Subject: driverless tray carrier with its own robot arm

Hello,

We run electronics assembly halls on several sites, where people still walk trays of parts from bench to bench. We want a driverless, laser-guided vehicle with a six-axis collaborative arm and a tray gripper that does this alone. We would take 100 a year.

The tray is yours to design. It holds twelve parts of up to 150 x 55 x 25 mm and weighs up to 5 kg full. Three trays should travel at once. Our benches are 800 mm high. A tray's centre may lie 600 mm in from the front edge, with the vehicle stopped 100 mm off the bench. The arm should be rated for 12 kg, gripper included, with an ISO 9409-1-50-4-M6 tool face, because we swap grippers between machines.

Our doors and raised floors allow 900 mm width, 1,800 mm length and 320 kg. Floors are dry and smooth, with ramps up to 5%. It should drive at 0.9 m/s and work five hours between charges at our 48 V docks. People share the aisles, so it must suit ISO 3691-4 and also notice somebody lying on the floor.

Our own technicians repair these machines, and we pay for every hour they stand. A battery, a wheel or a single joint of the arm must be changeable on site with hand tools.

We can pay about €70,000 each. We know you as a small-series machine builder: please plan no tooling above €8,000 for any one part, and final assembly by two fitters.

Regards,
Head of internal logistics

The designer's answer:

**What the bench asks of the arm**

The vehicle stops beside the bench, so the farthest tray centre lies 400 + 100 + 600 = 1,100 mm from its centreline if the body is 800 mm wide. The gripper sits 50 mm off the tool axis, so I plan for 1,150 mm. With the gripper pointing down, its hooks are 304 mm below the tool face. The wrist centre then stands about 445 mm above the bench, at 1,245 mm. I put the arm on a deck at 680 mm, which brings its shoulder axis to 1,030 mm, close enough to the wrist's height that little reach is lost. Links of 760 and 540 mm reach √(1,300² − 215²) = 1,280 mm outward.

A complete bought arm would save work. It would also take a large share of €70,000, and its repairs would depend on its maker. I build the arm from bought gears, motors and brakes in housings of our own, so a technician can change one joint.

The arm stands near the middle with a tray place at each end. At one end it would put the far tray more than a metre away and load one pair of castors. Only the deck needs the length, so it is 1,600 mm long on a 970 mm base.

**Six joints from one pattern**

Stretched level, the shoulder (J2) carries, with estimated link masses, 9.81 × (12 × 1.43 + 9 × 0.4 + 7.9 × 0.83 + 3.4 × 1.2 + 2.9 × 1.33) ≈ 345 N m with the load at the tool face. With its centre 180 mm farther out, 12 × 9.81 × 0.18 = 21 N m more makes 366 N m, and the elbow (J3) carries about 140 N m. Planetary gears would be cheaper, but three arc minutes of play at J2 is 1.2 mm at the tool. I take strain wave gears, 120:1. Size 32 is rated at 178 N m, which suits J1 and J3 but not J2. J2 gets size 40, rated at 382 N m. Its motor gives 4.3 × 120 × 0.75 = 387 N m without end, and its brake holds 5 × 120 = 600 N m.

In the wrist, a load centred 180 mm beyond the tool face puts 12 × 9.81 × 0.31 ≈ 37 N m on J5 and about 47 N m on J4. Size 20 gears are rated at 52 N m and fit the 96 mm housings. Their motors give 0.7 × 120 × 0.75 = 63 N m.

Each joint is a hollow cartridge: reducer with torque sensor, motor, tail bearing, brake, encoders, end cap and drive board. It slides tail first into its casting. The shells are turned, because reducer, stator and bearing must be concentric. J4 to J6 share one cartridge, so the spares shelf holds four kinds for six joints.

Large links are held by twelve screws through steel clamp rings. The slim wrist has no room for a driver there, so its links slide onto two 5 mm dowels, and eight radial cone-point screws draw the faces together. At the gear's 113 N m peak each dowel takes 113 / 0.062 = 1.8 kN, or 93 MPa in shear.

The links are hollow, curved shells. Die casting breaks the tooling limit, and milling from solid wastes most of the block. I sand cast them in A356 on cores, with 5 mm walls, and machine the seats, joint faces and holes. At the upper arm's waist, about 106 mm across, J2's peak of 802 N m gives roughly 21 MPa. The openings that let the cores out also give access to the drive boards or, in the upper arm, to the link screws. Their covers are printed in PA12, which needs no mould.

**A base that stands still under a moving arm**

Sprung castors would let the deck lean as the arm swings. I mount four castors rigidly and put the two driven wheels, at mid-length, on sprung swing arms. Each spring gives about 7.5 N/mm × 56 mm = 420 N. The lever of 390/240 makes that 680 N at the wheel, plus about 100 N of unsprung weight. At a friction of 0.6 the wheels resist 2 × 780 × 0.6 × 0.33 ≈ 310 N m of yaw; I estimate 205 N m as J1's motor stops it. On its brake alone J1 can give up to 5 × 120 = 600 N m, which would skid the base round; a softer brake stop must be worked out before release.

On a 5% kink the castors ask 422 × 0.05 / 2 = 10.6 mm of wheel travel, and ±3° on a 240 mm arm gives 12.5 mm. While the arm works, a spring-applied caliper locks each swing arm, so the base stands on six rigid wheels.

A 5 mm steel plate with welded tubes carries running gear and battery. Eight steel pillars carry the cabinet, a welded frame of steel tube 40 mm wide. The gap between is the scanning slot, where two laser scanners at opposite corners look out at about 320 mm. A person on the floor lies below that plane, so a safety 3D camera under each deck end looks down, and the dock end has a pressure-sensitive edge. The outer panels are 1.5 mm sheet, laser-cut, then bent or rolled where they turn a corner. The deck is 12 mm aluminium; four windows under the tray places save about 8 kg.

**Lifting a tray without relying on friction**

Suction fails on a tray full of open pockets, and pads alone would trust friction. Four legs close on the tray's sides, and steel hooks enter notches in its skirt, so the weight hangs on the hooks. The jaws open 25 mm each. Trays and nests are thermoformed over cheap tools. The pockets lie 7 mm off centre, so a tray turned half round stands on the one below. That gives three trays on two places.

**Wires**

Supply and bus run from board to board through the hollow shafts. The tool cable and the camera's Ethernet cable are 5.8 and 6 mm thick and don't fit side by side in the wrist's 10 mm bore. They run outside in a braid with slack at foot, elbow and wrist, and J5 is held to ±170° for them. A 48 V, 60 Ah battery feeds the drives through two contactors.

**Building and repairing it**

Two fitters can't build this in one piece, so cartridges, wheel units, end covers and lid are bench assemblies. The chassis comes first, then lid, cabinet frame, deck, end covers, battery and skirts. The arm goes on from the foot upward, then gripper and trays. The battery slides out at the dock end once the skirt, its plugs and two bolts are off. The chassis is open at the side, so a wheel comes off sideways. A joint comes out after its link is unscrewed; its wires need a contact extractor.

**Check**

- Tray: met for size, with pocket floors of about 166 x 63 mm, 28 mm deep. The thin skirt's strength at the hooks with 5 kg is to be tested. Three trays: met.
- Bench reach: met, 1,280 mm against 1,150, or 1,195 once the sides carry safety edges.
- 12 kg with gripper: not shown yet; J2 is the tightest, at 366 of 382 N m by calculation. That margin of 4% rests on estimated link masses, so the links must be weighed, the sum redone and the joint tested. The gripper weighs about 5.6 kg, so a full tray makes 10.6 kg. The tilting load on the reducers' bearings is to be confirmed with their supplier.
- Tool face: met, with four M6 threads on a 50 mm circle, a 63 mm spigot, a 31.5 mm recess and a 6 mm pin.
- Collaborative arm: not shown. Every joint senses torque, but speeds and contact forces beside people must be set and measured to ISO/TS 15066.
- Width and length: met, about 807 and 1,600 mm; with those edges 800 + 2 × 45 = 890 mm wide. Folded along the deck, the upper arm stays within 289 mm of the centreline.
- Mass: estimated at 250 to 290 kg, to be weighed.
- Speed: met, π × 0.18 × 640/360 = 1.0 m/s. Ramps: met, with 12.5 mm of travel against 10.6, and 2 × 23 / 0.09 = 511 N of drive against 320 × 9.81 × 0.05 = 157 N.
- Five hours: to be tested. The pack allows 2,880 / 5 = 576 W on average. Whether it fits your docks is open: the contacts sit 82 mm up and about 58 mm behind the safety edge's face, so I need the docks' drawing.
- ISO 3691-4 and a person on the floor: to be tested at the ends, not met along the sides. Along the sides nothing looks below the scanners' plane, so the base could turn into somebody lying there. Before release both sides need a pressure-sensitive edge, at most 45 mm thick and carried round the corners. How it crosses the seams of the skirts, which must still come off, and where its leads run is to be worked out. The controller must hold the base to turns of 9° a second (not in the model yet), so when it turns on the spot a corner 0.64 m from the centre moves at 0.1 m/s; bends tighter than 5.7 m are driven slower than 0.9 m/s for it. If edge and drives answer within 0.1 s and the corner then brakes at 1 m/s², it stops in 10 + 5 = 15 mm. The edge must give more than that after it switches. In a bend the base also rolls on: from 0.9 m/s it stops in 90 + 405 = 495 mm, and on a radius of 5.7 m its front corner swings about 60 mm inward meanwhile, more than the edge can give. Bends must therefore be driven slower still; how slow is to be worked out. Edge and turns are to be tested with a dummy on the floor.
- Repair with hand tools: provided for, to be tried by your technicians.
- Price and tooling: not costed. Sand castings, printed covers, bent sheet and the shared joint pattern serve them.
- Two fitters: served by the bench assemblies, to be tested. At 100 a year they have about two working days a machine; whether that is enough is to be worked out.

One weak spot I can't accept: a driven wheel bears 780 + 600 × 462/240 = 1,935 N before its 600 N lock slips, and at 250 kg the castors beside it take the other 518 N. So the base tips at about 1,935 × 0.33 + 518 × 0.288 = 790 N m, and I estimate 675 N m for J2's hardest stop, so that must be tested early. Beside people, 790 / 675 = 1.17 is too thin a margin. Before release J2 and J3, which both swing the load, must turn and brake more gently while the arm reaches over a side; how much is to be worked out, also for a stop by their brakes alone, then tested for tipping, and each tray will take longer. The model doesn't yet have these gentler arm moves, nor the pressure-sensitive edges along the sides.

Weak spots I accept: the 80 mm castors suit ramps, not a 12 mm sill, and the deck and the gripper cut into the bare arm's joint ranges. One stays open: at the ends of travel the outside cable bends to about 25 mm radius, which will shorten its life. Longer loops or tighter joint limits must bring it up to its maker's smallest radius.

design.py (build123d, millimetres) builds the pieces and their assembly, and ends with product, the parts list, where each made piece names the folder of its shop programs. Its other words: bodies: what moves as one, the first standing still; joins: how the copies of a body hold; joints: a tree, each at 0 in the pose drawn; stops: copies that meet at the end of a range; couples: gears, screws, belts and cables; rolls: how it runs on the floor; springs: their two ends; order: each copy with the way it comes from, and how far; show: about six seconds of the product at work; along: threaded on before the wire is fixed; yearly: how many are made in a year; spec: the ratings, loads, sizes and flows of such a product; drives: what moves each axis; tools: tool points with their payload; harnesses: wires and cables with their ends, holds and runs, cut to length. Part 1 of 5:

FILE: design.py
"""Mobile manipulator: a six-axis 12 kg cobot with a tray gripper on a laser-guided base."""
import math
from contextlib import contextmanager
from functools import cache
from types import SimpleNamespace as Sizes

from build123d import *


# ---------------------------------------------------------------- skeleton
DECK_L, DECK_W, DECK_Z, CORNER_R = 1600, 800, 680, 80
BASE_L, SKIRT_Z, LEDGE_Z, CABINET_Z = 970, 40, 272, 350
ARM_X = 65
SHOULDER_H, UPPER_L, FOREARM_L, WRIST_OFFSET, FLANGE_L = 350, 760, 540, 150, 127
SEAM_1, SEAM_2, SEAM_3, SEAM_4, SEAM_5, SEAM_6 = 272, 114, 92, 232, 74, 83  # from each crossing of axes to the face that carries the drive
POSE = (-5, 30, 105, 0, 45, 170)  # J1 to J6, from the arm standing straight up

AT_FOOT = Pos(ARM_X, 0, DECK_Z)
AT_SHOULDER = AT_FOOT * Pos(0, 0, SHOULDER_H) * Rot(0, 0, POSE[0])
AT_UPPER = AT_SHOULDER * Rot(-POSE[1], 0, 0)
AT_ELBOW = AT_UPPER * Pos(0, 0, UPPER_L) * Rot(-POSE[2], 0, 0)
AT_FOREARM = AT_ELBOW * Pos(0, 0, FOREARM_L) * Rot(0, 0, POSE[3])
AT_WRIST = AT_FOREARM * Rot(-POSE[4], 0, 0) * Pos(-WRIST_OFFSET, 0, 0)
AT_TOOL = AT_WRIST * Pos(0, 0, FLANGE_L) * Rot(0, 0, POSE[5] - 180)

# Sections of the links, all square to their middle plane XZ: inner edge (x, z), outer edge (x, z), half width.
SHOULDER_ROWS = ((100, -272, -100, -272, 100), (100, -245, -100, -245, 100), (100, -200, -101, -200, 100), (100, -150, -102, -130, 101), (101, -118, -98, -55, 99),
                 (103, -103, -79, 12, 96), (105, -96, -40, 64, 93), (108, -92, 15, 86, 91), (111, -90, 68, 90, 90), (114, -90, 114, 90, 90))
UPPER_ROWS = ((115, 90, 115, -90, 90), (121, 90, 160, -90, 90), (127, 92, 218, -86, 89), (132, 97, 272, -52, 86), (136, 106, 289, 15, 81), (140, 125, 282, 90, 75),
              (144, 180, 270, 180, 66), (147, 280, 259, 280, 58), (146, 400, 251, 400, 53), (142, 520, 247, 520, 53), (134, 610, 245, 615, 56), (124, 655, 243, 700, 60),
              (116, 674, 238, 770, 65), (109, 683, 205, 820, 69), (102, 687, 145, 832, 72), (93, 688, 93, 832, 72))
ELBOW_ROWS = ((92, 72, 92, -72, 72), (85, 72, 55, -72, 72), (78, 74, 10, -70, 72), (72, 78, -36, -52, 72), (67, 85, -65, -12, 71), (63, 96, -71, 45, 68),
              (58, 122, -65, 105, 63), (53, 165, -56, 165, 55), (49, 208, -50, 208, 49), (48, 232, -48, 232, 48))
FOREARM_ROWS = ((-48, -303, 48, -303, 48), (-48, -275, 48, -275, 48), (-48, -220, 48, -220, 48), (-48, -150, 48, -150, 47), (-49, -95, 51, -85, 48), (-52, -68, 56, -25, 49),
                (-56, -56, 54, 32, 50), (-61, -51, 15, 49, 49), (-67, -48, -35, 48, 48), (-74, -48, -74, 48, 48))
WRIST_D, WRIST_TOP, WRIST_NECK, WRIST_CAP = 96, 90, 66, 22
WRIST_STUB = ((71, 48, 71, -48, 48), (62, 48, 62, -48, 48), (44, 48, 44, -48, 47), (28, 56, 28, -55, 45), (8, 62, 8, -58, 43))
CAST_WALL, COVER_WALL, COVER_GAP, GASKET_T = 5, 3, 1, 1.5

# Covers: the edge in the middle plane (x, z), the way they come off along x, and their screws (x of the seat, y to each side, z, length of the boss).
SHOULDER_COVER = Sizes(edge=((-3, 110), (-2, 0), (-22, -80), (-62, -132), (-125, -156)), way=-1, screws=((3, 74, 12, 20), (-14, 80, -78, 20)))
ELBOW_COVER = Sizes(edge=((-10, -90), (-9, 0), (-20, 55), (-46, 96), (-90, 116)), way=-1, screws=((-4, 54, -10, 15), (-12, 53, 46, 15)))
FOREARM_COVER = Sizes(edge=((26, 70), (25, 0), (35, -46), (75, -76)), way=1, screws=((24, 33, -4, 10),))
LOWER_CAP = Sizes(d=133, flare=0, z=0, way=1, screws=((238, 58, 0, 15),))
UPPER_CAP = Sizes(d=102, flare=50, z=UPPER_L, way=1, screws=((184, 48, UPPER_L, 15),))
COVER_SCREW, COVER_BOSS, LUG_L = 3, 9, 11
CAP_LIP_R = 0.8  # inside the lower cap's rim
UPPER_ARM_STRAP, FOREARM_STRAP, TOOL_CABLE = Sizes(rows=UPPER_ROWS, eye=(148, -33, 360), along=(0, 0, 1), w=8, axis=2), Sizes(rows=FOREARM_ROWS, eye=(-4, -55, -200), along=(0, 0, 1), w=5, axis=2), 12.4
ELBOW_STRAP = Sizes(rows=ELBOW_ROWS, eye=(81, -79.5, 0), along=(0, 0, 1), w=5, axis=0)
WRIST_STRAP = Sizes(rows=tuple((WRIST_D / 2, z, -WRIST_D / 2, z, WRIST_D / 2) for z in (0, SEAM_6)), eye=(55.5, 0, 62), along=(0, 1, 0), w=5, axis=2)
UPPER_TIES, FOREARM_TIE, WRIST_TIE = ((200, 130), (175, 640)), (18, -90), (20, -40)  # cast bars that the wires are tied to

FOOT_D, FOOT_RIM, FOOT_PCD, FOOT_SEAT, FOOT_BOX, FOOT_BOX_W = 305, 24, 260, 20, 176, 110
FOOT_SOCKETS = ((-28, 28), (0, 28), (28, 28))  # y, z
TOOL_PILOT, TOOL_RECESS, TOOL_PCD = 63, 31.5, 50  # ISO 9409-1-50-4-M6

PITCH = {2.5: 0.45, 3: 0.5, 4: 0.7, 5: 0.8, 6: 1, 8: 1.25, 10: 1.5}
CLEAR = {2.5: 2.9, 3: 3.4, 4: 4.5, 5: 5.5, 6: 6.6, 8: 9, 10: 11}
HEAD = {2.5: 4.5, 3: 5.5, 4: 7, 5: 8.5, 6: 10, 8: 13, 10: 16}
KEY = {2.5: 2, 3: 2.5, 4: 3, 5: 4, 6: 5, 8: 6, 10: 8}
WELD_NUT, WELD_HOLE = {6: (11, 5), 8: (14, 6.5)}, {6: 8.1, 8: 10.5}  # DIN 929: across flats and height; hole for the pilot
RIVET_NUT_HOLE, RIVET_NUT_HEAD, CLINCH_HOLE, WASHER_T = 6.1, 1, 6.4, 0.8
LARGE_WASHER = {5: (18, 2), 6: (22, 2)}  # ISO 7094: diameter and thickness
BEARINGS = {6805: (25, 37, 7), 6803: (17, 26, 5), 6801: (12, 21, 5)}  # bore, outside, width
WAVE_WASHERS, WAVE_H = {37: (31, 0.4, 60), 26: (21.4, 0.3, 40)}, 1.4  # by the bore that they lie in: inside, sheet, newtons; working height
SLIP, BOND, PRESS = 0.06, 0.06, 0.03  # on the diameter


# ---------------------------------------------------------------- joint drives
RATIO, BOLTS, BOARD_T = 120, 12, 1.6
RADIAL_SCREWS, SET_SCREW, SET_SCREW_L, SET_SCREW_TIP = 8, 6, 12, 1.5  # ISO 4027
CONE_SEAT, CONE_PILOT, CONE_DEPTH, CONE_DRAW = 5.6, 2.5, 4, 0.3  # the seats lie this far behind the screws, whose points thus draw the link onto the flange
WRIST_DOWEL, WRIST_DOWEL_HOLE, WRIST_DOWEL_L, WRIST_DOWEL_OUT, WRIST_DOWEL_PCD = 5, 5.02, 12, 4, 62  # pressed into the flange; the link slides on
MEGA_FIT_PEGS = [Vector(k * 6.2, -2.3) for k in (-1, 1)]  # Molex 76829 header
DOWEL_ANGLE, LINK_DOWEL_ANGLE, MOTOR_ANGLE, CAP_ANGLE, BRAKE_ANGLE, ENCODER_ANGLE = 15, 45, 60, 103, 180, 300
NOTCH_D, NOTCH_DEPTH, CAP_NOTCH = 10, 7, 12  # in the rims of board and end cap, for the leads
GROOVE_W, GROOVE_DEPTH = 5, 2.5  # along the motor shell, for the torque sensor's lead
RING_T, RING_LIP, READER_T, READER_GAP = 3, 0.5, 1.5, 0.5
CAP_PILOT, CAP_T, POST_L, ANCHOR_T = 1.5, 6.5, 10, 1.5
GAP_PAD, PAD_GAP = (8, 20, 4), 4  # the transistors press 1 into the pads
CHOKE_SHARE, CHOKE_ANGLE, CHOKE_RELIEF = 0.84, 210, 1.5  # the board's 12 V choke, a Bourns SRN6045TA, is taller than that gap and dips into the end cap
CLAMP_T, SPOT_STOCK, SPOT_H = 4, 2, 6  # clamp ring, and the face that is milled for it


def drive_sizes(**given):
    """A drive's z runs toward its output from the underside of the reducer's flange."""
    s = Sizes(**given)
    s.tail, s.bearing, s.bearing_w = BEARINGS[s.rotor_bearing]
    s.journal, s.cap_seat, s.cap_seat_w = BEARINGS[s.tube_bearing]
    s.hub_l = 5 * (s.stack // 5 + 1)
    s.input_z = -s.depth - 8
    s.stack_top = s.input_z - 3
    s.stack_end = s.stack_top - s.stack
    s.hub_end = s.input_z - s.hub_l
    s.wall_z = s.stack_end - s.coil - 2.5
    s.washer_z = s.wall_z - s.bearing_w - WAVE_H
    s.back_z = s.wall_z - s.wall
    s.land_z = s.back_z + CAP_PILOT
    s.brake_z = s.back_z - s.brake_h
    s.reader_z = s.brake_z - 1 - RING_T - READER_GAP
    s.shaft_end = s.reader_z + READER_GAP + RING_LIP
    s.ring_z = s.reader_z - READER_T - READER_GAP
    s.cap_floor = s.ring_z - RING_T - 0.5
    s.cap_z = s.cap_floor - CAP_T
    s.board_z = s.cap_z - PAD_GAP
    s.window = (-s.depth - 3, -s.depth - 8)
    s.link_z = s.out_z + s.out_t
    s.seal_d = s.od + 2 * s.seal
    s.tube_seat = s.tube - 1
    s.pocket = HEAD[s.small] + 3
    s.clamp_w = 2 * s.out_screw + 1
    s.radial = s.kind == "Small"
    s.lead_hole = 5.5 if s.radial else 9.5
    s.skirt_z = 1 if s.radial else 1 - s.collar
    return s


LARGE_TAIL = dict(collar=6, wall=11, in_screw=4, rotor_bearing=6805, tube_bearing=6803, flats=23.6, tube=20, tube_bore=14, brake_h=18, small=3, cap_bore=80, cap_screw=35,
                  board=94, board_pcd=86, bridges=(98, 60, 22), kind="Large")
HEAVY = drive_sizes(name="40", size=40, od=164, flange=13, pcd=153, screw=6, body=136, depth=36, out_z=28, out_d=116, out_pcd=88, out_screw=6, bore=46, shaft=55, in_d=64, in_pcd=55,
                    shell=142, seat=20, motor=115, stack=25, coil=6.5, gap_d=87, hub=72, lead_r=47, brake=78, brake_pcd=68, out_t=10, out_od=124, pilot=70, web=10, seal=3,
                    rated=382, peak=802, motor_nm=4.3, rpm=2400, brake_nm=5, rated_amps=20, grams=(3900, 1350, 620, 920, 365, 440, 50), **LARGE_TAIL)
LARGE = drive_sizes(name="32", size=32, od=147, flange=11, pcd=132, screw=5, body=115, depth=32, out_z=25, out_d=97, out_pcd=72, out_screw=5, bore=36, shaft=44, in_d=54, in_pcd=45,
                    shell=122, seat=20, motor=100, stack=20, coil=6, gap_d=75, hub=62, lead_r=43, brake=78, brake_pcd=68, out_t=8, out_od=105, pilot=56, web=8, seal=4,
                    rated=178, peak=459, motor_nm=3.2, rpm=2400, brake_nm=5, rated_amps=15, grams=(2450, 800, 380, 540, 165, 440, 50), **LARGE_TAIL)
MEDIUM = drive_sizes(name="32 slim", size=32, od=132, flange=12, pcd=123, screw=4, body=110, depth=28, out_z=25, out_d=97, out_pcd=72, out_screw=5, bore=36, shaft=44, in_d=54, in_pcd=45,
                     shell=115, seat=15, motor=100, stack=15, coil=6, gap_d=75, hub=62, lead_r=43, brake=78, brake_pcd=68, out_t=8, out_od=105, pilot=56, web=8, seal=2,
                     rated=178, peak=459, motor_nm=2.4, rpm=3600, brake_nm=2.5, rated_amps=17, grams=(1900, 800, 360, 505, 175, 400, 50), **LARGE_TAIL)
SMALL = drive_sizes(name="20", size=20, od=86, flange=7, pcd=80, screw=3, body=70, depth=16, out_z=16, out_d=58, out_pcd=46, out_screw=3, bore=19, shaft=24, in_d=32, in_pcd=25.5,
                    shell=74, seat=12, motor=66, stack=12, coil=4.5, gap_d=45, hub=33, lead_r=24, brake=46, brake_pcd=39, out_t=12, out_od=72, pilot=30, web=6, seal=2,
                    rated=52, peak=113, motor_nm=0.7, rpm=4400, brake_nm=0.8, rated_amps=5.2, grams=(540, 195, 75, 175, 62, 105, 15),
                    collar=4, wall=8.5, in_screw=3, rotor_bearing=6803, tube_bearing=6801, flats=16.2, tube=14, tube_bore=10, brake_h=12, small=2.5, cap_bore=52, cap_screw=30,
                    board=67, board_pcd=61, bridges=(150, 90, 30), kind="Small")
# rated is the reducer's torque at 2000 rpm, which each motor gives without end through a gear of 75%. Stretched level with 12 kg, the arm asks 345 N m of J2 and 120 of J3.
# With the loaded gripper held out sideways J4 bears 47 N m and J5 37; their motors give 63 N m without end, and their brakes hold 96.

# ---------------------------------------------------------------- base
SHEET, PANEL_GAP = 1.5, 1
CHASSIS_Z, CHASSIS_T = 108, 5
CHASSIS_TOP, LID_Z = CHASSIS_Z + CHASSIS_T, LEDGE_Z - SHEET
SKIRT_SEAM, SKIRT_SCREW_X, SKIRT_SCREW_Z = 328, 13, (62, 254)
POST_W, POST_T, LID_SCREW_Z, LID_HOLE, LID_SINK_D, LID_SINK = 50, 10, 238, 7.5, 22, 5
POST_Y = DECK_W / 2 - SHEET - POST_T / 2
PILLAR_D, PILLAR_X, PILLAR_Y = 25, (80, 300), 250
PILLARS = [(sx * x, sy * PILLAR_Y) for x in PILLAR_X for sx in (-1, 1) for sy in (-1, 1)]
CROSS_X, CROSS_L, CROSS_ACCESS, CROSS_RELIEF = PILLAR_X[1], 760, 20, 7
CASTOR_X, CASTOR_Y, CASTOR_HOLES, CASTOR_D, CASTOR_TRAIL = 390, 320, (80, 60), 80, 32
WHEEL_D, WHEEL_W, TRACK = 180, 50, 660
SWING_Y, SWING_T, PIVOT_X, PIVOT_H, SPRING_X, SWING = 286, 12, -240, 24, 150, 3
PIVOT_Z = CHASSIS_Z - PIVOT_H  # low and far from the axle, so that thrust takes little load off the wheel
PEDESTAL_Y, PEDESTAL_HOLES, PIVOT_D, JOURNAL_D = 46, 56, 20, 16
TAIL_Z, TAIL_H, TAIL_END, SPRING_L, SEAT_T, BRIDGE_T, BRIDGE_W, BRIDGE_HOLES = 135, 24, 179, 91, 4, 4, 76, 122
SPRING_D, SPRING_WIRE, SPRING_FREE, BRIDGE_L, BRIDGE_BAR = 52, 5, 147, 150, 45
BLADE_X, BLADE_Z = (195, 245), (143, 222)  # the swing arm's end, which its lock grips
LOCK_X, LOCK_H, LOCK_D, LOCK_W, LOCK_BACK, LOCK_FOOT = 222, 67, 64, 84, (34, 56), 8
LOCK_HOLES = [Vector(44, k * 31) for k in (-1, 1)]
SEAT_H, BUFFER_D, BUFFER_H, BUFFER_STUD = 9, 25, 30, 18
GEAR_PILOT, GEAR_PCD, HUB_PCD = 70, 86, 44
SLOT_L, SLOT_W = 746, 576
SCANNER_X, SCANNER_Y, SCANNER_D, SCANNER_FOOT = 424, 339, 66, 228
STRIP_W, STRIP_H, STRIP_BEVEL, SCANNER_CAP = 76, 22, 26, 135
PORT_X, PORT_Z, PORT_W, PORT_H = -193, 194, 96, 76
SCREEN_Z, SCREEN_W, SCREEN_H = 178, 190, 104
BUTTON_Y, BUTTON_Z, STOP_Y, STOP_Z = (-35, 10, 55, 100), 82, -290, 222
SKIRT_NOTCH_Y, SKIRT_NOTCH_H, PORT_TAB = (103, 137), 26, (34, 12)
EDGE_L, EDGE_OUT, EDGE_H, EDGE_Z = 720, 60, 25, 54
EDGE_SCREWS, EDGE_SOCKET = [Vector(y, 0, 0) for y in (-270, -90, 90, 270)], Vector(140, 0, -8)
LID_WINDOW = (400, 420, (120, 0))  # within the slot's walls
CABLE_HOLE, CABLE_HOLE_D = (-170, 0), 115
POWER_BOARD, POWER_HOLES, POWER_AT = (150, 100), [Vector(x, k * y) for x, y in ((-70, 45), (-4, 26), (70, 45)) for k in (-1, 1)], (-255, 0)
INLETS, OUTLET_Y = {"X1": 14, "X2": 42, "X3": -40}, 37  # sockets on the power board: x
# Its outlets: x, side, plug, bus bar, net, fuse and load in amps.
# Like plugs are on one bus bar, and each of their leads bears the largest of their fuses: a swap does no harm.
OUTLETS = {"X4": (54, -1, "Mega-Fit", "DRIVES", "WHEELS", 20, 12), "X5": (54, 1, "Mega-Fit", "DRIVES", "ARM", 20, 12), "X6": (32, -1, "XT60", "BAT", "PORT", 20, 0), "X7": (32, 1, "XT60", "BAT", "DOCK", 20, 0),
           "X8": (12, 1, "XT30", "BAT", "CONVERTER", 7.5, 3), "X9": (-56, -1, "Micro-Fit", "+24V", "SCREEN", 2, 0.3), "X10": (-38, -1, "Micro-Fit", "+24V", "SAFETY", 5, 2),
           "X11": (-20, -1, "Micro-Fit", "+24V", "COMPUTER", 4, 1.5), "X12": (-56, 1, "Micro-Fit", "+24V", "FANS", 2, 0.3), "X13": (-38, 1, "Micro-Fit", "+24V", "ROUTER", 2, 0.3),
           "X14": (12, -1, "Mini-Fit", "BAT", "LOGIC", 5, 2.5), "X15": (-20, 1, "Micro-Fit", "+24V", "BRAKES", 4, 1)}
# Bought units: length, width, height of the case, where it stands, and the sockets in its top (kind, x, y).
BATTERY = Sizes(l=250, w=386, h=150, at=(205, 0), ear=20, holes=(274, 300))
WHEEL_DRIVER = Sizes(l=70, w=170, h=45, at=(-105, 0), sockets={"supply": ("XT60", -15, -22), "bus": ("RJ45", -15, 22), "right motor": ("Mini-Fit 2x3", -10, -70), "left motor": ("Mini-Fit 2x3", -10, 70),
                                                               "right encoder": ("Micro-Fit 2x4", 12, -45), "left encoder": ("Micro-Fit 2x4", 12, 45),
                                                               "safety": ("Micro-Fit 2x6", 14, -20), "logic": ("Micro-Fit 1x2", 14, 20),
                                                               "right lock": ("Micro-Fit 2x2", 20, -70), "left lock": ("Micro-Fit 2x2", 20, 70)})
CONVERTER = Sizes(l=100, w=70, h=40, at=(-270, 140), sockets={"in": ("pluggable 5.08 2", 27, -18), "out": ("pluggable 5.08 2", -32, -18)})
CONTACTORS = [Sizes(l=55, w=50, h=55, at=(x, 140), sockets={"coil": ("Micro-Fit 2x2", 0, 17)}, studs=(-16, 16)) for x in (-175, -105)]
PRECHARGE = Sizes(l=50, w=16, h=16, at=(-105, 205), sockets={})
PRECHARGE_RELAY, BRAKE_RELAY = (Sizes(l=50, w=30, h=40, at=at, sockets={"coils": ("Micro-Fit 2x3", -13, 0), "load": ("pluggable 5.08 2", 12, 0)}) for at in ((-165, 265), (15, -95)))
CHARGE_DIODE = Sizes(l=55, w=40, h=25, at=(-165, 345), sockets={}, studs=(-14, 14))
SAFETY_UNIT = Sizes(l=150, w=70, h=50, at=(-235, -140), sockets={"buttons": ("Micro-Fit 2x4", -62, 18), "supply": ("Micro-Fit 1x2", -43, 18), "coil 1": ("Micro-Fit 2x2", -25, 18), "link": ("RJ45", 0, 18),
                                                                 "coil 2": ("Micro-Fit 2x2", 20, 18), "arm": ("Micro-Fit 2x2", 38, 18), "dock": ("Micro-Fit 2x6", 62, 18), "panel": ("Micro-Fit 2x4", -62, -17),
                                                                 "scanner 2": ("M8 8", -25, -17), "wheels": ("Micro-Fit 2x6", 20, -17), "scanner 1": ("M8 8", 55, -17),
                                                                 "relay 1": ("Micro-Fit 2x3", -15, 0), "relay 2": ("Micro-Fit 2x3", 15, 0), "sight 1": ("M8 8", 45, 0), "sight 2": ("M8 8", -45, 0)})
ARM_CONTROLLER = Sizes(l=260, w=300, h=110, at=(200, 0), sockets={"arm": ("XT60", -112, 8), "bus": ("JST PH 4", -112, -8), "supply": ("XT60", -108, 45), "logic": ("Micro-Fit 1x2", -108, 75), "link": ("RJ45", -108, 110),
                                                                  "stop": ("Micro-Fit 2x2", -108, -40), "handle": ("Micro-Fit 2x4", -70, -65), "tool": ("Micro-Fit 2x4", -70, 65)})
COMPUTER = Sizes(l=200, w=120, h=65, at=(-215, -165), sockets={"supply": ("pluggable 3.81 2", -50, 35), "router": ("RJ45", -15, 35), "safety": ("RJ45", 13, 35), "wheels": ("RJ45", 41, 35),
                                                               "camera": ("RJ45", 69, 35), "battery": ("pluggable 3.81 3", -78, 35)})
ROUTER = Sizes(l=120, w=80, h=32, at=(-215, 165), sockets={"supply": ("pluggable 3.81 2", -42, -22), "computer": ("RJ45", -15, -22), "screen": ("RJ45", 10, -22), "arm": ("RJ45", 35, -22),
                                                           "scanner 1": ("RJ45", 23, 12), "scanner 2": ("RJ45", -3, 12), "aerial 1": ("SMA", 48, 25), "aerial 2": ("SMA", -48, 25)})
BASE_UNITS = {"Wheel driver-1": WHEEL_DRIVER, "Converter-1": CONVERTER, "Contactor-1": CONTACTORS[0], "Contactor-2": CONTACTORS[1], "Precharge resistor-1": PRECHARGE,
              "Charge diode-1": CHARGE_DIODE, "Safety unit-1": SAFETY_UNIT, "Safety relay-1": PRECHARGE_RELAY}
CABINET_UNITS = {"Safety relay-2": BRAKE_RELAY, "Arm controller-1": ARM_CONTROLLER, "Computer-1": COMPUTER, "Router-1": ROUTER}
UNITS = {name: (u, z) for units, z in ((BASE_UNITS, CHASSIS_TOP), (CABINET_UNITS, CABINET_Z)) for name, u in units.items()}
SOCKET_SIZES = {"XT30": (11, 6), "XT60": (16, 9), "RJ45": (14, 14), "Mini-Fit": (15, 10), "Micro-Fit": (14, 8), "pluggable": (14, 15), "JST": (10, 5), "M8": (12, 12), "SMA": (9, 9)}
BATTERY_SOCKET = Vector(BATTERY.at[0] + BATTERY.l / 2, -110, CHASSIS_TOP + 92)
WAKE_SOCKET, PILOT_SOCKET, DATA_SOCKET = (Vector(BATTERY_SOCKET.X, y, CHASSIS_TOP + z) for y, z in ((-165, 62), (165, 62), (120, 92)))
FLOOR_HOLES, FLOOR_HOLE_D, STRIP_HOLE_D, STRIP_HOLES = ((-428, 0), (440, 222)), 32, 18, ((-378, -364), (-449, -293))  # ways for wires
CABLE_POST_X, CABLE_POST_H, CABLE_POST_SCREWS = 15, 55, ((-22, -8), (-22, 8))
EAR, EAR_T = 14, 3

# ---------------------------------------------------------------- cabinet and deck
DECK_T, DOOR_W = 12, 600
DECK_CHAMFER = 0.5
FLOOR_T, TUBE, TUBE_WALL, HEAVY_WALL, RAIL_H, RAIL_L, MAGNET_T = 3, 40, 2, 3, 60, 1440, 3
RAIL_Y, RAIL_Z = DECK_W / 2 - SHEET - MAGNET_T - TUBE / 2, DECK_Z - DECK_T - RAIL_H
RIM_Z = RAIL_Z - TUBE - RIVET_NUT_HEAD - SHEET
UPRIGHT_X, BEARER_X, DECK_SCREW_X, SOFFIT_SCREW_Y = 288, 620, (-690, -530, 530, 690), (-300, 0, 300)
DECK_HOLE, DECK_ACCESS = 9, 24  # in the rails: 1.5 of play each way for a screw, and room for its washer and the driver
GUSSET_X, GUSSET_L, GUSSET_H = 280, 112, 80
ARM_PLATE, ARM_PLATE_T, ARM_HOLE = 300, 15, 150
FAN, FAN_HOLES, FAN_Y, FAN_Z = 120, 105, 170, 455
SIGHT, SIGHT_Z, SIGHT_TILT, SIGHT_OUT, SIGHT_T, SIGHT_CABLE_Z = (77, 80, 70), 510, 30, 104, 3, 460  # the floor cameras under the deck's ends
SIGHT_WALL_SCREWS, SIGHT_SCREWS = ([Vector(0, k * 20, z) for k in (-1, 1)] for z in (28, 0))
AERIAL_AT = (720, 220)  # under each soffit
MOUNT_H, TIE_MOUNTS = 14, {name: [(x, y, z) for x in xs] for name, xs, y, z in (
    ("right gap", (0,), -35, CHASSIS_TOP), ("dock", (115, 260), 220, CHASSIS_TOP), ("scanner 1", (115, 260), -220, CHASSIS_TOP),
    ("scanner 2", (-365,), 100, CHASSIS_TOP), ("buttons", (-375,), -35, CHASSIS_TOP), ("lights", (0,), 0, CHASSIS_TOP),
    ("port", (-240,), -270, CHASSIS_TOP), ("wake", (-280, -90), -210, CHASSIS_TOP),
    ("arm", (-40,), 30, CABINET_Z), ("logic", (-40,), 65, CABINET_Z), ("stop", (-40,), -30, CABINET_Z), ("fans", (-20, 340), 190, CABINET_Z),
    ("sight 1", (-20, 340), -190, CABINET_Z), ("sight 2", (-360,), 0, CABINET_Z), ("aerial", (60, 340), 240, CABINET_Z),
    ("aerial 1", (BEARER_X,), AERIAL_AT[1], RAIL_Z), ("aerial 2", (-BEARER_X,), -AERIAL_AT[1], RAIL_Z))}
DECK_WINDOW, DECK_RIB = (300, 210), 40  # two under each nest
CLIP_EYE, CLIP_TAB, DECK_CLIP, HAND_CLIP = Vector(-13.5, 0, 8.3), 1.8, (-220, 145), (-72, 0)  # the tool cable's clamps and their screws
NEST_X, NEST_L, NEST_W, NEST_H, NEST_T, NEST_R = 582, 600, 404, 22, 2.6, 20
SCOOP_L, SCOOP_DEPTH = 200, 10
TRAY_Y, TRAY_L, TRAY_W, TRAY_H, TRAY_T, TRAY_ROWS, TRAY_SHIFT, FORM_DRAFT = 22, 510, 384, 34, 1.1, 6, 7, 6
TRAY_LAP, HOOK_NOTCH_W, HOOK_NOTCH_H = 5, 40, 14
TRAY_STEP = TRAY_H - TRAY_LAP + 0.1  # from tray to tray in a stack: the formed floors come out a little thicker than the walls
NEST_HOLES = (TRAY_W - 16, 400)  # the screws' heads stand inside a tray's skirt and locate it
HANDLE_AT, HANDLE_TURN, HANDLE_L, HANDLE_W = (-128, -212), -13, 165, 68

# ---------------------------------------------------------------- gripper: z runs away from the flange
GRIP_X, GRIP_PLATE_T, STROKE, PINION_D = -50, 12, 25, 10
ACTUATOR, ACTUATOR_SCREWS = (100, 190, 54), [(x, y) for x in (-90, -58) for y in (-36, 36)]
LEG_PITCH, LEG_W, LEG_T, LEG_TOP, LEG_L, PAD_T = 240, 30, 12, -16, 320, 3
LEG_Y = TRAY_W / 2 - 2 + PAD_T  # shut, the pads press 0.4 into the drafted skirt
LEG_HEAD_W, LEG_HEAD_H = 40, 44
BAR_H, BAR_T, BAR_Z, JAW_SCREW_X = 20, 10, (6, 100), 30
CAMERA_X, CAMERA_Z, LIGHT_Z, BRACKET_T, LENS_HOLE = -148, 26, 132, 4, 18


# ---------------------------------------------------------------- features that many pieces share
UP = (Align.CENTER, Align.CENTER, Align.MIN)
CUT = Mode.SUBTRACT
X, Y, Z = Vector(1, 0, 0), Vector(0, 1, 0), Vector(0, 0, 1)
HERE, FLIP, HALF_TURN = Location(), Rot(180, 0, 0), Rot(0, 0, 180)
SIDES = (-1, 1)


def evenly(rows, count):
    """Rows at even steps, on smooth curves through the given ones."""
    steps = [(math.dist(a[:2], b[:2]) + math.dist(a[2:4], b[2:4])) / 2 for a, b in zip(rows, rows[1:])]
    rates = [[(v - u) / h for u, v in zip(a, b)] for a, b, h in zip(rows, rows[1:], steps)]
    slopes = [rates[0], *([(p + q) / 2 if p and q else 0 for p, q in zip(a, b)] for a, b in zip(rates, rates[1:])), rates[-1]]
    for i in range(count):
        s, k = i * sum(steps) / (count - 1), 0
        while k < len(steps) - 1 and s > steps[k]:
            s, k = s - steps[k], k + 1
        t, h = s / steps[k], steps[k]
        yield [(1 + 2 * t) * (1 - t) ** 2 * a + t * (1 - t) ** 2 * h * p + t * t * (3 - 2 * t) * b + t * t * (t - 1) * h * q
               for a, b, p, q in zip(rows[k], rows[k + 1], slopes[k], slopes[k + 1])]


@cache
def limb(rows, wall=0):
    """A link's smooth body, lofted through oval sections; with a wall, the room inside it."""
    fine, wires = list(evenly(rows, 4 * len(rows))), []
    for k, (xi, zi, xo, zo, half) in enumerate(fine):
        inner, outer = Vector(xi, 0, zi), Vector(xo, 0, zo)
        across = (outer - inner).normalized()
        before, after = fine[max(k - 1, 0)], fine[min(k + 1, len(fine) - 1)]
        slant = [across.cross(Vector(after[i] - before[i], 0, after[i + 1] - before[i + 1]).normalized()).length for i in (0, 2)]
        inner, outer = inner + across * wall / slant[0], outer - across * wall / slant[1]
        middle, long, side, step = (inner + outer) / 2, (outer - inner) / 2, Vector(0, half - wall, 0), math.pi / 8
        points = [middle + long * math.cos(j * step) + side * math.sin(j * step) for j in range(17)]
        ways = [(side * math.cos(j * step) - long * math.sin(j * step)) * step for j in range(17)]
        wires.append(Wire([Edge.make_spline(points[j:j + 5], [ways[j], ways[j + 4]], parameters=list(range(5)), scale=False) for j in (0, 4, 8, 12)]))
    return Solid.make_loft(wires)


def facing(point, way):
    """A place at the point whose z runs along way."""
    return Plane(Vector(point), z_dir=Vector(way)).location


def polar(r, angle, z=0):
    return Vector(r * math.cos(math.radians(angle)), r * math.sin(math.radians(angle)), z)


def ring(pcd, count, z=0, start=0):
    return [polar(pcd / 2, start + 360 * k / count, z) for k in range(count)]


def corners(length, width, z=0, at=(0, 0)):
    return [Vector(at[0] + sx * length / 2, at[1] + sy * width / 2, z) for sx in SIDES for sy in SIDES]


def lathed(profile, at=HERE):
    """A body of revolution from corners (diameter, z) or (diameter, z, chamfer)."""
    spots, points = [Vector(p[0] / 2, 0, p[1]) for p in profile], []
    for k, (p, spot) in enumerate(zip(profile, spots)):
        points += [spot + (spots[j % len(spots)] - spot).normalized() * p[2] for j in (k - 1, k + 1)] if len(p) > 2 else [spot]
    return Solid.revolve(Face(Wire.make_polygon(points)), 360, Axis.Z).moved(at)


def rod(point, way, d, length):
    return Solid.make_cylinder(d / 2, length, Plane(Vector(point), z_dir=Vector(way)))


def brick(xs, ys, zs):
    return Solid.make_box(*(abs(b - a) for a, b in (xs, ys, zs)), Plane((min(xs), min(ys), min(zs))))


def sleeve(outer, inner, z0, z1, edge=0.3):
    return lathed([(outer, z0, edge), (outer, z1, edge), (inner, z1, edge), (inner, z0, edge)])


def holes(points, way, d, depth):
    add([rod(p, way, d, depth) for p in points], mode=CUT)


def thread_hole(point, way, d, depth):
    """A blind thread, with the tap drill's run-out below it."""
    core, floor = d - PITCH[d], depth + 2 * PITCH[d]
    return lathed([(0, 0), (d, 0), (d, depth), (core, depth), (core, floor), (0, floor + 0.3 * core)], facing(point, way))


def tapped(points, way, d, depth):
    add([thread_hole(p, way, d, depth) for p in points], mode=CUT)


def spot(at, point):
    return (at * Pos(Vector(point))).position


def way_of(at, way):
    return spot(at, way) - at.position


def outline(length, width, radius, z=0, at=(0, 0)):
    face = Face.make_rect(length, width, Plane((*at, z)))
    return face.fillet_2d(radius, face.vertices())


def drafted(length, width, radius, z0, z1, angle, at=(0, 0), below=0):
    """A block with round corners that has these sizes at z0 and narrows toward z1; it may run on below z0."""
    slope = math.tan(math.radians(angle))
    ends = ((-below * slope, z0 - below), (abs(z1 - z0) * slope, z1))
    return Solid.make_loft([outline(length - 2 * less, width - 2 * less, radius - less, z, at).outer_wire() for less, z in ends], True)


# ---------------------------------------------------------------- standard parts
def make_screw(d, length):
    """ISO 4762."""
    with BuildPart() as screw:
        add(lathed([(0, -length), (d, -length, 0.12 * d), (d, 0), (HEAD[d], 0), (HEAD[d], d, 0.1 * d), (0, d)]))
        with BuildSketch(Plane.XY.offset(d)):
            RegularPolygon(KEY[d] / 2, 6, major_radius=False)
        extrude(amount=-0.55 * d, mode=CUT)
    return screw.part


def make_button_screw(d, length):
    """ISO 7380."""
    with BuildPart() as screw:
        add(lathed([(0, -length), (d, -length, 0.12 * d), (d, 0), (1.9 * d, 0), (1.9 * d, 0.08 * d), (1.7 * d, 0.22 * d), (0.8 * d, 0.55 * d), (0, 0.55 * d)]))
        with BuildSketch(Plane.XY.offset(0.55 * d)):
            RegularPolygon(0.3 * d, 6, major_radius=False)
        extrude(amount=-0.35 * d, mode=CUT)
    return screw.part


def make_set_screw():
    """ISO 4027, with a cone point of 90 degrees; the origin is the cone's apex."""
    d, tip, top = SET_SCREW, SET_SCREW_TIP, SET_SCREW_L + SET_SCREW_TIP / 2
    with BuildPart() as screw:
        add(lathed([(0, tip / 2), (tip, tip / 2), (d, d / 2), (d, top, 0.5), (0, top)]))
        with BuildSketch(Plane.XY.offset(top)):
            RegularPolygon(d / 4, 6, major_radius=False)
        extrude(amount=-3.5, mode=CUT)
    return screw.part


def make_washer():
    """ISO 7089 M4."""
    with BuildPart() as washer:
        add(sleeve(9, 4.3, 0, WASHER_T, 0.05))
    return washer.part


def make_large_washer(d):
    with BuildPart() as washer:
        add(sleeve(LARGE_WASHER[d][0], d + 0.4, 0, LARGE_WASHER[d][1], 0.05))
    return washer.part


def make_wave_washer(bore):
    inside, sheet, _ = WAVE_WASHERS[bore]
    wave = (WAVE_H - sheet) / 2
    rims = [Edge.make_spline([polar(d / 2, a, wave * (1 + math.cos(math.radians(3 * a)))) for a in range(0, 360, 10)], periodic=True) for d in (inside, bore - 0.4)]
    with BuildPart() as washer:
        extrude(Face.make_surface_from_curves(*rims), amount=sheet, dir=Z)
    return washer.part


def make_hexagon_bolt():
    """ISO 4017 M5 x 8."""
    with BuildPart() as bolt:
        with BuildSketch():
            RegularPolygon(4, 6, major_radius=False)
        extrude(amount=3.5)
        add(lathed([(0, -8), (5, -8, 0.6), (5, 0), (0, 0)]))
    return bolt.part


def make_shoulder_screw():
    """DIN 923 M5 x 3."""
    with BuildPart() as screw:
        add(lathed([(0, -7), (5, -7, 0.6), (5, 0), (7, 0), (7, 3.1), (11, 3.1), (11, 5.8, 0.5), (0, 5.8)]))
        with Locations((0, 0, 5.8)):
            Box(12, 1.2, 2.6, mode=CUT)
    return screw.part


def make_weld_nut(d):
    with BuildPart() as nut:
        with BuildSketch():
            RegularPolygon(WELD_NUT[d][0] / 2, 6, major_radius=False)
        extrude(amount=WELD_NUT[d][1])
        add(rod((0, 0, 0), -Z, WELD_HOLE[d] - 0.2, 0.7))
        holes([(0, 0, -1)], Z, d, 10)
    return nut.part


def make_clinch_nut():
    with BuildPart() as nut:
        add(lathed([(5, 2), (8.7, 2), (8.7, 0), (CLINCH_HOLE, 0), (CLINCH_HOLE, -0.9), (5, -0.9)]))
    return nut.part


def make_rivet_nut():
    """M4, as set in a tube's wall."""
    with BuildPart() as nut:
        add(lathed([(4.7, RIVET_NUT_HEAD), (9, RIVET_NUT_HEAD), (9, 0), (RIVET_NUT_HOLE, 0), (RIVET_NUT_HOLE, -TUBE_WALL), (8, -TUBE_WALL), (8, -3.5), (5.9, -3.5), (5.9, -8), (4, -8), (4, -3.5), (4.7, -3.5)]))
    return nut.part


def make_dowel(d, length):
    with BuildPart() as pin:
        add(lathed([(0, 0), (d, 0, 0.4), (d, length, 0.4), (0, length)]))
    return pin.part


def make_standoff(d, length=POST_L):
    with BuildPart() as post:
        with BuildSketch():
            RegularPolygon(HEAD[d] / 2, 6, major_radius=False, rotation=30)
        extrude(amount=length)
        add(rod((0, 0, 0), -Z, d, 2 * d))
        holes([(0, 0, length)], -Z, d, 7)
    return post.part


# ---------------------------------------------------------------- pieces of a joint drive
def make_reducer_housing(s):
    """Circular spline and the outer ring of the crossed roller bearing."""
    body, top = s.body - SLIP, s.out_z - 3
    with BuildPart() as case:
        add(lathed([(s.shaft + 0.2, -s.depth), (body, -s.depth, 0.8), (body, 0), (s.od, 0), (s.od, s.flange, 0.5), (body, s.flange), (body, top, 0.8),
                    (s.out_d + 0.1, top), (s.out_d + 0.1, 2), (s.shaft + 0.2, 2)]))
        holes(ring(s.pcd, BOLTS), Z, CLEAR[s.screw], s.flange)
        holes([polar(s.pcd / 2, DOWEL_ANGLE)], Z, s.screw + 0.1, s.flange)
    return case.part


def link_dowel(s, z):
    return polar(s.out_pcd / 2, LINK_DOWEL_ANGLE, z)


def make_reducer_output(s):
    """Flexspline and the inner ring of the crossed roller bearing."""
    with BuildPart() as disc:
        add(sleeve(s.out_d - SLIP, s.shaft + 0.9, 2.1, s.out_z, 0.5))
        holes(ring(s.out_pcd, BOLTS, s.out_z), -Z, s.out_screw, 2 * s.out_screw + 2)
        if not s.radial:
            holes([link_dowel(s, s.out_z)], -Z, s.out_screw + 0.1, s.out_screw + 1)
    return disc.part


def make_wave_generator(s):
    with BuildPart() as shaft:
        add(lathed([(s.bore, s.input_z), (s.in_d - SLIP, s.input_z, 0.5), (s.in_d - SLIP, -s.depth - 0.4), (s.shaft, -s.depth - 0.4), (s.shaft, s.out_z - 1), (s.bore, s.out_z - 1)]))
        holes(ring(s.in_pcd, 6, s.input_z), Z, s.in_screw, 6.5)
    return shaft.part


def make_torque_sensor(s):
    """Part of the reducer: the potted amplifier of the strain gauges on its flexspline."""
    with BuildPart() as sensor:
        add(sleeve(s.gap_d, s.in_d + 4, -s.depth - 4, -s.depth))
    return sensor.part


def motor_shell(s):
    """A cup that centres reducer, stator and tail bearing; brake and end cap stand on its back."""
    barrel, rim, seat, bore = s.shell - SLIP, s.motor - (2 if s.radial else 3), s.bearing + 0.025, s.bearing - 6
    with BuildPart() as shell:
        add(lathed([(s.od, 0, 0.3), (s.od, -s.collar, 0.3), (barrel, -s.collar), (barrel, s.land_z, 0.8), (s.cap_bore - SLIP, s.land_z), (s.cap_bore - SLIP, s.back_z, 0.4), (bore, s.back_z, 0.3),
                    (bore, s.washer_z), (seat, s.washer_z), (seat, s.wall_z, 0.5), (rim, s.wall_z), (rim, s.stack_end), (s.motor + BOND, s.stack_end), (s.motor + BOND, -s.depth - 1, 0.5),
                    (s.body, -s.depth - 1), (s.body, 0, 0.5)]))
        holes(ring(s.pcd, BOLTS), -Z, CLEAR[s.screw], s.collar)
        holes([polar(s.pcd / 2, DOWEL_ANGLE)], -Z, s.screw + 0.1, s.collar)
        holes(ring(s.brake_pcd, 3, s.back_z, 30), Z, s.small, s.wall)
        holes([polar(s.lead_r, MOTOR_ANGLE, s.back_z)], Z, s.lead_hole, s.wall)
        cap_screws = ring(s.board_pcd, 3, s.land_z, CAP_ANGLE)
        if s.radial:
            holes(cap_screws, Z, s.small, s.wall - CAP_PILOT)
        else:
            tapped(cap_screws, Z, s.small, 7)
        for end, depth in lead_way(s):
            with BuildSketch(Plane(polar(s.shell / 2, BRAKE_ANGLE, (s.window[0] + end) / 2), x_dir=Z, z_dir=polar(1, BRAKE_ANGLE))):
                SlotCenterToCenter(s.window[0] - end, GROOVE_W)
            extrude(amount=-depth, mode=CUT)
    return shell.part


def lead_way(s):
    """End and depth of the groove and of the window through which the torque sensor's lead leaves the shell."""
    return [(s.back_z - GROOVE_W, GROOVE_DEPTH), (s.window[1], (s.shell - s.motor) / 2 + 0.5)]


def rotor_shaft(s):
    """Hollow; screwed to the wave generator. It carries the magnets, the tail bearing and the motor's encoder ring; the brake disc floats on its two flats."""
    seat, tail, bore, end = s.hub - BOND, s.tail + 0.005, s.tube + 0.8, s.shaft_end
    with BuildPart() as shaft:
        add(lathed([(s.hub + 4, s.input_z + 3, 0.3), (s.hub + 4, s.stack_top + 2), (seat, s.stack_top + 2), (seat, s.hub_end, 0.5), (s.tail + 2.4, s.hub_end), (s.tail + 2.4, s.wall_z), (tail, s.wall_z),
                    (tail, end, 0.4), (bore, end), (bore, s.input_z, 0.5), (s.in_d, s.input_z), (s.in_d, s.input_z + 3, 0.4)]))
        holes(ring(s.in_pcd, 6, s.input_z), -Z, CLEAR[s.in_screw], s.hub_l)
        add([brick((side * s.flats / 2, side * s.tail), (-s.tail, s.tail), (end, s.back_z - 1)) for side in SIDES], mode=CUT)
    return shaft.part


def output_flange(s):
    """Large joints: the link is screwed through it, on its pilot. Small joints: the link slides over it onto two dowels, and cone-pointed screws draw the faces together."""
    rim, bore = s.out_od - SLIP, s.tube_seat
    front = [(bore, s.link_z, 0.5)] if s.radial else [(s.pilot - SLIP, s.link_z), (s.pilot - SLIP, s.link_z + 4, 0.8), (bore, s.link_z + 4, 0.5)]
    with BuildPart() as flange:
        add(lathed([(bore, s.out_z, 0.2), (s.out_d, s.out_z), (s.out_d, s.out_z - 2.5, 0.4), (rim, s.out_z - 2.5, 0.4), (rim, s.link_z, 0.8), *front]))
        holes(ring(s.out_pcd, BOLTS, s.link_z), -Z, CLEAR[s.out_screw], s.out_t)
        if s.radial:
            holes(ring(s.out_pcd, BOLTS, s.link_z), -Z, 6.5, 5)
            seat = [(0, 0), (CONE_SEAT, 0), (CONE_PILOT, (CONE_PILOT - CONE_SEAT) / 2), (CONE_PILOT, -CONE_DEPTH), (0, -CONE_DEPTH - 0.3 * CONE_PILOT)]
            add([lathed(seat, at) for at in cone_seats(s)], mode=CUT)
            add([dowel_hole(p, -Z, WRIST_DOWEL_L - WRIST_DOWEL_OUT + 0.5) for p in wrist_dowels(s.link_z)], mode=CUT)
        else:
            holes([link_dowel(s, s.link_z)], -Z, s.out_screw, s.out_t)
    return flange.part


def radial_places(s, r):
    return [facing(p, (p.X, p.Y, 0)) for p in ring(2 * r, RADIAL_SCREWS, s.out_z + s.out_t / 2 - 1, 180 / RADIAL_SCREWS)]


def cone_seats(s):
    return [Pos(0, 0, -CONE_DRAW) * at for at in radial_places(s, s.out_od / 2)]


def wrist_dowels(z):
    return ring(WRIST_DOWEL_PCD, 2, z)


def dowel_hole(point, way, depth, d=WRIST_DOWEL):
    return lathed([(0, 0), (d, 0), (d, depth), (0, depth + 0.28 * d)], facing(point, way))


def clamp_ring(s):
    """Spreads the load of the link's screws over the casting."""
    with BuildPart() as clamp:
        with BuildSketch():
            Circle((s.out_pcd + s.clamp_w) / 2)
            Circle((s.out_pcd - s.clamp_w) / 2, mode=CUT)
        extrude(amount=CLAMP_T)
        holes(ring(s.out_pcd, BOLTS), Z, CLEAR[s.out_screw], CLAMP_T)
    return clamp.part


def tube_top(s):
    return s.link_z + (0 if s.radial else 4)


def cable_tube(s):
    """Turns with the output: it shields the wires from the rotor and carries the output's encoder ring. The flange is pressed and the ring bonded against its shoulders; its tail runs in the end cap."""
    seat, journal, end = s.tube_seat + PRESS, s.journal - 0.03, s.cap_z + 0.5
    with BuildPart() as tube:
        add(lathed([(seat, tube_top(s), 0.4), (seat, s.out_z), (s.tube, s.out_z), (s.tube, s.ring_z), (seat, s.ring_z), (seat, s.ring_z - RING_T, 0.3), (journal, s.ring_z - RING_T),
                    (journal, end, 0.3), (s.tube_bore, end, 0.5), (s.tube_bore, tube_top(s), 0.8)]))
    return tube.part


def cap_notches(s):
    return ring(s.cap_bore + 8, 3, s.cap_z, MOTOR_ANGLE)


def choke_relief(s):
    return polar(CHOKE_SHARE * s.board / 2, CHOKE_ANGLE, s.cap_z)


def end_cap(s):
    """Covers brake and encoders, holds the cable tube's bearing and the board, and leads the transistors' heat into the motor shell."""
    rim, seat, floor = s.board - 1, s.cap_seat + 0.025, s.cap_floor - s.cap_seat_w
    with BuildPart() as cap:
        add(lathed([(rim, s.land_z, 0.3), (rim, s.cap_z, 0.5), (s.cap_seat - 3, s.cap_z, 0.3), (s.cap_seat - 3, floor), (seat, floor), (seat, s.cap_floor, 0.4), (s.cap_bore, s.cap_floor), (s.cap_bore, s.land_z, 0.3)]))
        holes(ring(s.board_pcd, 3, s.cap_z) + ring(s.board_pcd, 3, s.cap_z, CAP_ANGLE), Z, s.pocket, POST_L - PAD_GAP)
        holes(ring(s.board_pcd, 3, s.cap_z, CAP_ANGLE), Z, CLEAR[s.small], s.land_z - s.cap_z)
        tapped(ring(s.board_pcd, 3, s.board_z + POST_L), Z, s.small, 2 * s.small + 1)
        with BuildSketch(Plane.XY.offset(s.cap_z)):
            for p in cap_notches(s):
                SlotCenterPoint((1.5 * p.X, 1.5 * p.Y), (p.X, p.Y), CAP_NOTCH)
        extrude(amount=s.land_z - s.cap_z, mode=CUT)
        with BuildSketch(Plane.XY.offset(s.cap_z)):
            p = choke_relief(s)
            SlotCenterPoint((1.5 * p.X, 1.5 * p.Y), (p.X, p.Y), CAP_NOTCH)
        extrude(amount=CHOKE_RELIEF, mode=CUT)
    return cap.part


def make_gap_pad():
    with BuildPart() as pad:
        Box(*GAP_PAD, align=UP)
    return pad.part


def make_motor_shell_40():
    return motor_shell(HEAVY)


def make_motor_shell_32():
    return motor_shell(LARGE)


def make_motor_shell_32_slim():
    return motor_shell(MEDIUM)


def make_motor_shell_20():
    return motor_shell(SMALL)


def make_rotor_shaft_40():
    return rotor_shaft(HEAVY)


def make_rotor_shaft_32():
    return rotor_shaft(LARGE)


def make_rotor_shaft_32_slim():
    return rotor_shaft(MEDIUM)


def make_rotor_shaft_20():
    return rotor_shaft(SMALL)


def make_output_flange_40():
    return output_flange(HEAVY)


def make_output_flange_32():
    return output_flange(LARGE)


def make_output_flange_20():
    return output_flange(SMALL)


def make_cable_tube_40():
    return cable_tube(HEAVY)


def make_cable_tube_32():
    return cable_tube(LARGE)


def make_cable_tube_32_slim():
    return cable_tube(MEDIUM)

def make_cable_tube_20():
    return cable_tube(SMALL)


def make_clamp_ring_40():
    return clamp_ring(HEAVY)


def make_clamp_ring_32():
    return clamp_ring(LARGE)


def make_large_end_cap():
    return end_cap(LARGE)


def make_small_end_cap():
    return end_cap(SMALL)


def make_wear_ring():
    with BuildPart() as band:
        add(sleeve(WRIST_D, SMALL.od + 0.2, -SMALL.collar, 0.5, 0.4))
    return band.part


def make_stator(s):
    outer, inner = s.motor - 5, s.gap_d + 2
    with BuildPart() as stator:
        add(lathed([(s.motor, s.stack_top, 0.5), (s.motor, s.stack_end, 0.5), (outer, s.stack_end), (outer, s.stack_end - s.coil, 1), (inner, s.stack_end - s.coil, 1), (inner, s.stack_end),
                    (s.gap_d, s.stack_end), (s.gap_d, s.stack_top), (inner, s.stack_top), (inner, s.stack_top + s.coil, 1), (outer, s.stack_top + s.coil, 1), (outer, s.stack_top)]))
        with Locations((0, 0, s.stack_top + s.coil), (0, 0, s.stack_end - s.coil)):
            with PolarLocations((outer + inner) / 4, 18, start_angle=10):
                Box((outer - inner) / 2 + 2, 1, 1.5 * s.coil, mode=CUT)  # between the coils
    return stator.part


def make_magnet_ring(s):
    with BuildPart() as rotor:
        add(sleeve(s.gap_d - 1.2, s.hub, s.hub_end, s.stack_top + 2, 0.5))
    return rotor.part


def ball_track(number, play):
    """Where the inner ring's raceway meets the outer ring and its row of balls."""
    bore, outside, width = BEARINGS[number]
    land, balls, edge = bore + 0.32 * (outside - bore) + play, bore + 0.24 * (outside - bore) + play, 0.4 * width + play / 2
    return [(land, 0, 0.3), (land, edge), (balls, edge), (balls, width - edge), (land, width - edge), (land, width, 0.3)]


def make_bearing_inner(number):
    bore, _, width = BEARINGS[number]
    with BuildPart() as race:
        add(lathed([*ball_track(number, 0), (bore, width, 0.3), (bore, 0, 0.3)]))
    return race.part


def make_bearing_outer(number):
    _, outside, width = BEARINGS[number]
    with BuildPart() as race:
        add(lathed([*ball_track(number, 0.1), (outside, width, 0.3), (outside, 0, 0.3)]))
    return race.part


def make_brake_body(s):
    """Friction plate, spacers, armature and coil cup."""
    room = s.brake_pcd - 2 * s.small
    with BuildPart() as brake:
        add(lathed([(s.tail + 6, s.back_z), (s.brake, s.back_z, 0.3), (s.brake, s.brake_z, 0.5), (s.tail + 6, s.brake_z), (s.tail + 6, s.back_z - 5.1), (room, s.back_z - 5.1), (room, s.back_z - 1.9), (s.tail + 6, s.back_z - 1.9)]))
        holes(ring(s.brake_pcd, 3, s.brake_z, 30), Z, CLEAR[s.small], s.brake_h)
        holes(ring(s.brake_pcd, 3, s.brake_z, 90), Z, s.small, 6)
        holes([polar(s.lead_r, MOTOR_ANGLE, s.brake_z)], Z, 11, s.brake_h)
    return brake.part


def make_brake_disc(s):
    rim, half = s.brake_pcd - 2 * s.small - 1, s.flats / 2 + 0.08
    with BuildPart() as disc:
        add(lathed([(0, s.back_z - 2), (rim, s.back_z - 2), (rim, s.back_z - 5), (s.tail + 5, s.back_z - 5), (s.tail + 5, s.brake_z + 1), (0, s.brake_z + 1)]))
        add(rod((0, 0, s.brake_z), Z, s.tail + 0.16, s.brake_h) & brick((-half, half), (-s.tail, s.tail), (s.brake_z, s.back_z)), mode=CUT)
    return disc.part


def make_encoder_reader(s):
    with BuildPart() as reader:
        add(sleeve(s.brake_pcd - 2, s.tube + 2, s.reader_z - READER_T, s.reader_z, 0.2))
        add([rod(p, -Z, 2 * s.small + 1, 6) for p in ring(s.brake_pcd, 3, s.brake_z, 90)])
        holes(ring(s.brake_pcd, 3, s.brake_z, 90), -Z, CLEAR[s.small], 6)
    return reader.part


def make_motor_ring(s):
    """Its lip stops on the rotor shaft's end."""
    with BuildPart() as track:
        add(lathed([(s.bearing + 3, 0, 0.3), (s.bearing + 3, RING_T, 0.3), (s.tail + BOND / 2, RING_T, 0.3), (s.tail + BOND / 2, RING_LIP), (s.tube + 0.8, RING_LIP), (s.tube + 0.8, 0)]))
    return track.part


def make_output_ring(s):
    with BuildPart() as track:
        add(sleeve(s.bearing + 3, s.tube_seat + BOND, 0, RING_T, 0.2))
    return track.part


def make_lip_seal(s):
    """Stretched onto the reducer's flange; the link's bore squeezes its lip by 13%."""
    lip = s.seal_d + 0.3 * s.seal
    with BuildPart() as seal:
        add(lathed([(s.od - 1.7, 2), (lip, 2), (lip, 2.8), (s.od + s.seal, 6), (s.od - 1.7, 6)]))
    return seal.part


def board_sockets(s):
    """Radius and angle of: supply in and out, bus in and out, motor, brake, encoders, torque sensor, and on a large board the wrist's fused supply."""
    if s.radial:
        return {"J1": (15.5, 120), "J2": (15.5, 240), "J3": (22.5, 120), "J4": (22.5, 240), "J5": (17, MOTOR_ANGLE), "J6": (17, 163), "J7": (18, 288), "J8": (19, 195)}
    return {"J1": (22, 120), "J2": (22, 240), "J3": (33, 130), "J4": (33, 230), "J5": (24, MOTOR_ANGLE), "J6": (28, 168), "J7": (25, ENCODER_ANGLE), "J8": (28, 192), "J9": (34, 262)}


def drive_board_outline(s):
    with BuildPart(mode=Mode.PRIVATE) as board:
        with BuildSketch():
            Circle(s.board / 2)
            Circle(s.tube / 2, mode=CUT)
            with Locations(ring(s.board_pcd, 3)):
                Circle(s.small / 2 + 0.1, mode=CUT)
            with Locations(ring(s.board - 2 * NOTCH_DEPTH + NOTCH_D, 3, 0, MOTOR_ANGLE)):
                Circle(NOTCH_D / 2, mode=CUT)
        extrude(amount=BOARD_T)
    return board.part


def drive_board(s):
    with BuildPart() as board:
        add(drive_board_outline(s))
        for radius, angle in () if s.radial else (board_sockets(s)[name] for name in ("J1", "J2")):
            holes([spot(Pos(polar(radius, -angle)) * Rot(0, 0, 90 - angle), p) for p in MEGA_FIT_PEGS], Z, 3, BOARD_T)
    return board.part


def wire_anchor(s):
    """Reaches from a post to the axis; the wires that leave the cable tube are tied to its tongue."""
    with BuildPart() as anchor:
        add(folded_strip([(s.board_pcd / 2 + 3.2, ANCHOR_T / 2), (3.2, ANCHOR_T / 2), (3.2, 12)], ANCHOR_T, 7))
        holes([(s.board_pcd / 2, 0)], Z, CLEAR[s.small], ANCHOR_T)
    return anchor.part


def make_large_wire_anchor():
    return wire_anchor(LARGE)


def make_small_wire_anchor():
    return wire_anchor(SMALL)


def make_large_drive_board():
    return drive_board(LARGE)


def make_small_drive_board():
    return drive_board(SMALL)


# ---------------------------------------------------------------- the arm's castings
TO_X, TO_MINUS_X = Rot(0, 90, 0), Rot(0, -90, 0)
# Where each drive lies in the link that houses it, and in the link that it turns.
J1_IN_SHOULDER = Pos(0, 0, -SEAM_1 - LARGE.collar) * FLIP
J1_IN_FOOT = Pos(0, 0, SHOULDER_H) * J1_IN_SHOULDER
J2_IN_SHOULDER = J2_IN_UPPER = Pos(SEAM_2 + HEAVY.collar, 0, 0) * TO_X
J3_IN_ELBOW = Pos(SEAM_3 + MEDIUM.collar, 0, 0) * TO_X
J3_IN_UPPER = Pos(0, 0, UPPER_L) * J3_IN_ELBOW
J4_IN_ELBOW = Pos(0, 0, SEAM_4 + SMALL.collar)
J4_IN_FOREARM = Pos(0, 0, -FOREARM_L) * J4_IN_ELBOW
J5_IN_FOREARM = Pos(-SEAM_5 - SMALL.collar, 0, 0) * TO_MINUS_X
J5_IN_WRIST = Pos(WRIST_OFFSET, 0, 0) * J5_IN_FOREARM
J6_IN_WRIST = Pos(0, 0, SEAM_6 + SMALL.collar)
J6_IN_TOOL = Pos(0, 0, -FLANGE_L) * J6_IN_WRIST * Rot(0, 0, 90)


def seat_wall(s, at, d):
    """The end wall that a drive is screwed to."""
    return rod(spot(at, (0, 0, 2)), way_of(at, -Z), d, s.collar + s.seat + 2)


def cut_seat(s, at):
    face = -s.collar
    add(lathed([(0, face + 1), (s.shell + 3.6, face + 1), (s.shell, face - 0.8), (s.shell, face - s.seat - 1), (0, face - s.seat - 1)], at), mode=CUT)
    tapped([spot(at, p) for p in ring(s.pcd, BOLTS, face)], way_of(at, -Z), s.screw, 2 * s.screw + 1)
    holes([spot(at, polar(s.pcd / 2, DOWEL_ANGLE, face))], way_of(at, -Z), s.screw, s.seat)


def cast_floor(s):
    """The inside of a socket's web, as cast."""
    return s.link_z + s.web + (0 if s.radial else SPOT_STOCK)


def socket_wall(s, at, d):
    """The cupped end wall that takes a drive's output."""
    step, floor = s.flange + s.screw + 1.5, cast_floor(s)
    shape = [(d, floor - 4), (s.out_od, floor)] if s.radial else [(d, step + 6), (s.seal_d, step + 7), (s.body + 12, floor)]
    return lathed([(0, s.skirt_z - 2), (d, s.skirt_z - 2), *shape, (0, floor)], at)


def socket_steps(s):
    """Diameter and floor of each step of a socket: seal, output flange, pilot."""
    return [(s.seal_d, s.flange + s.screw + 1.5), (s.out_od if s.radial else s.body + 3, s.link_z), (s.pilot, cast_floor(s) + 1)]


def spot_face(s):
    return s.out_pcd + s.clamp_w + 2
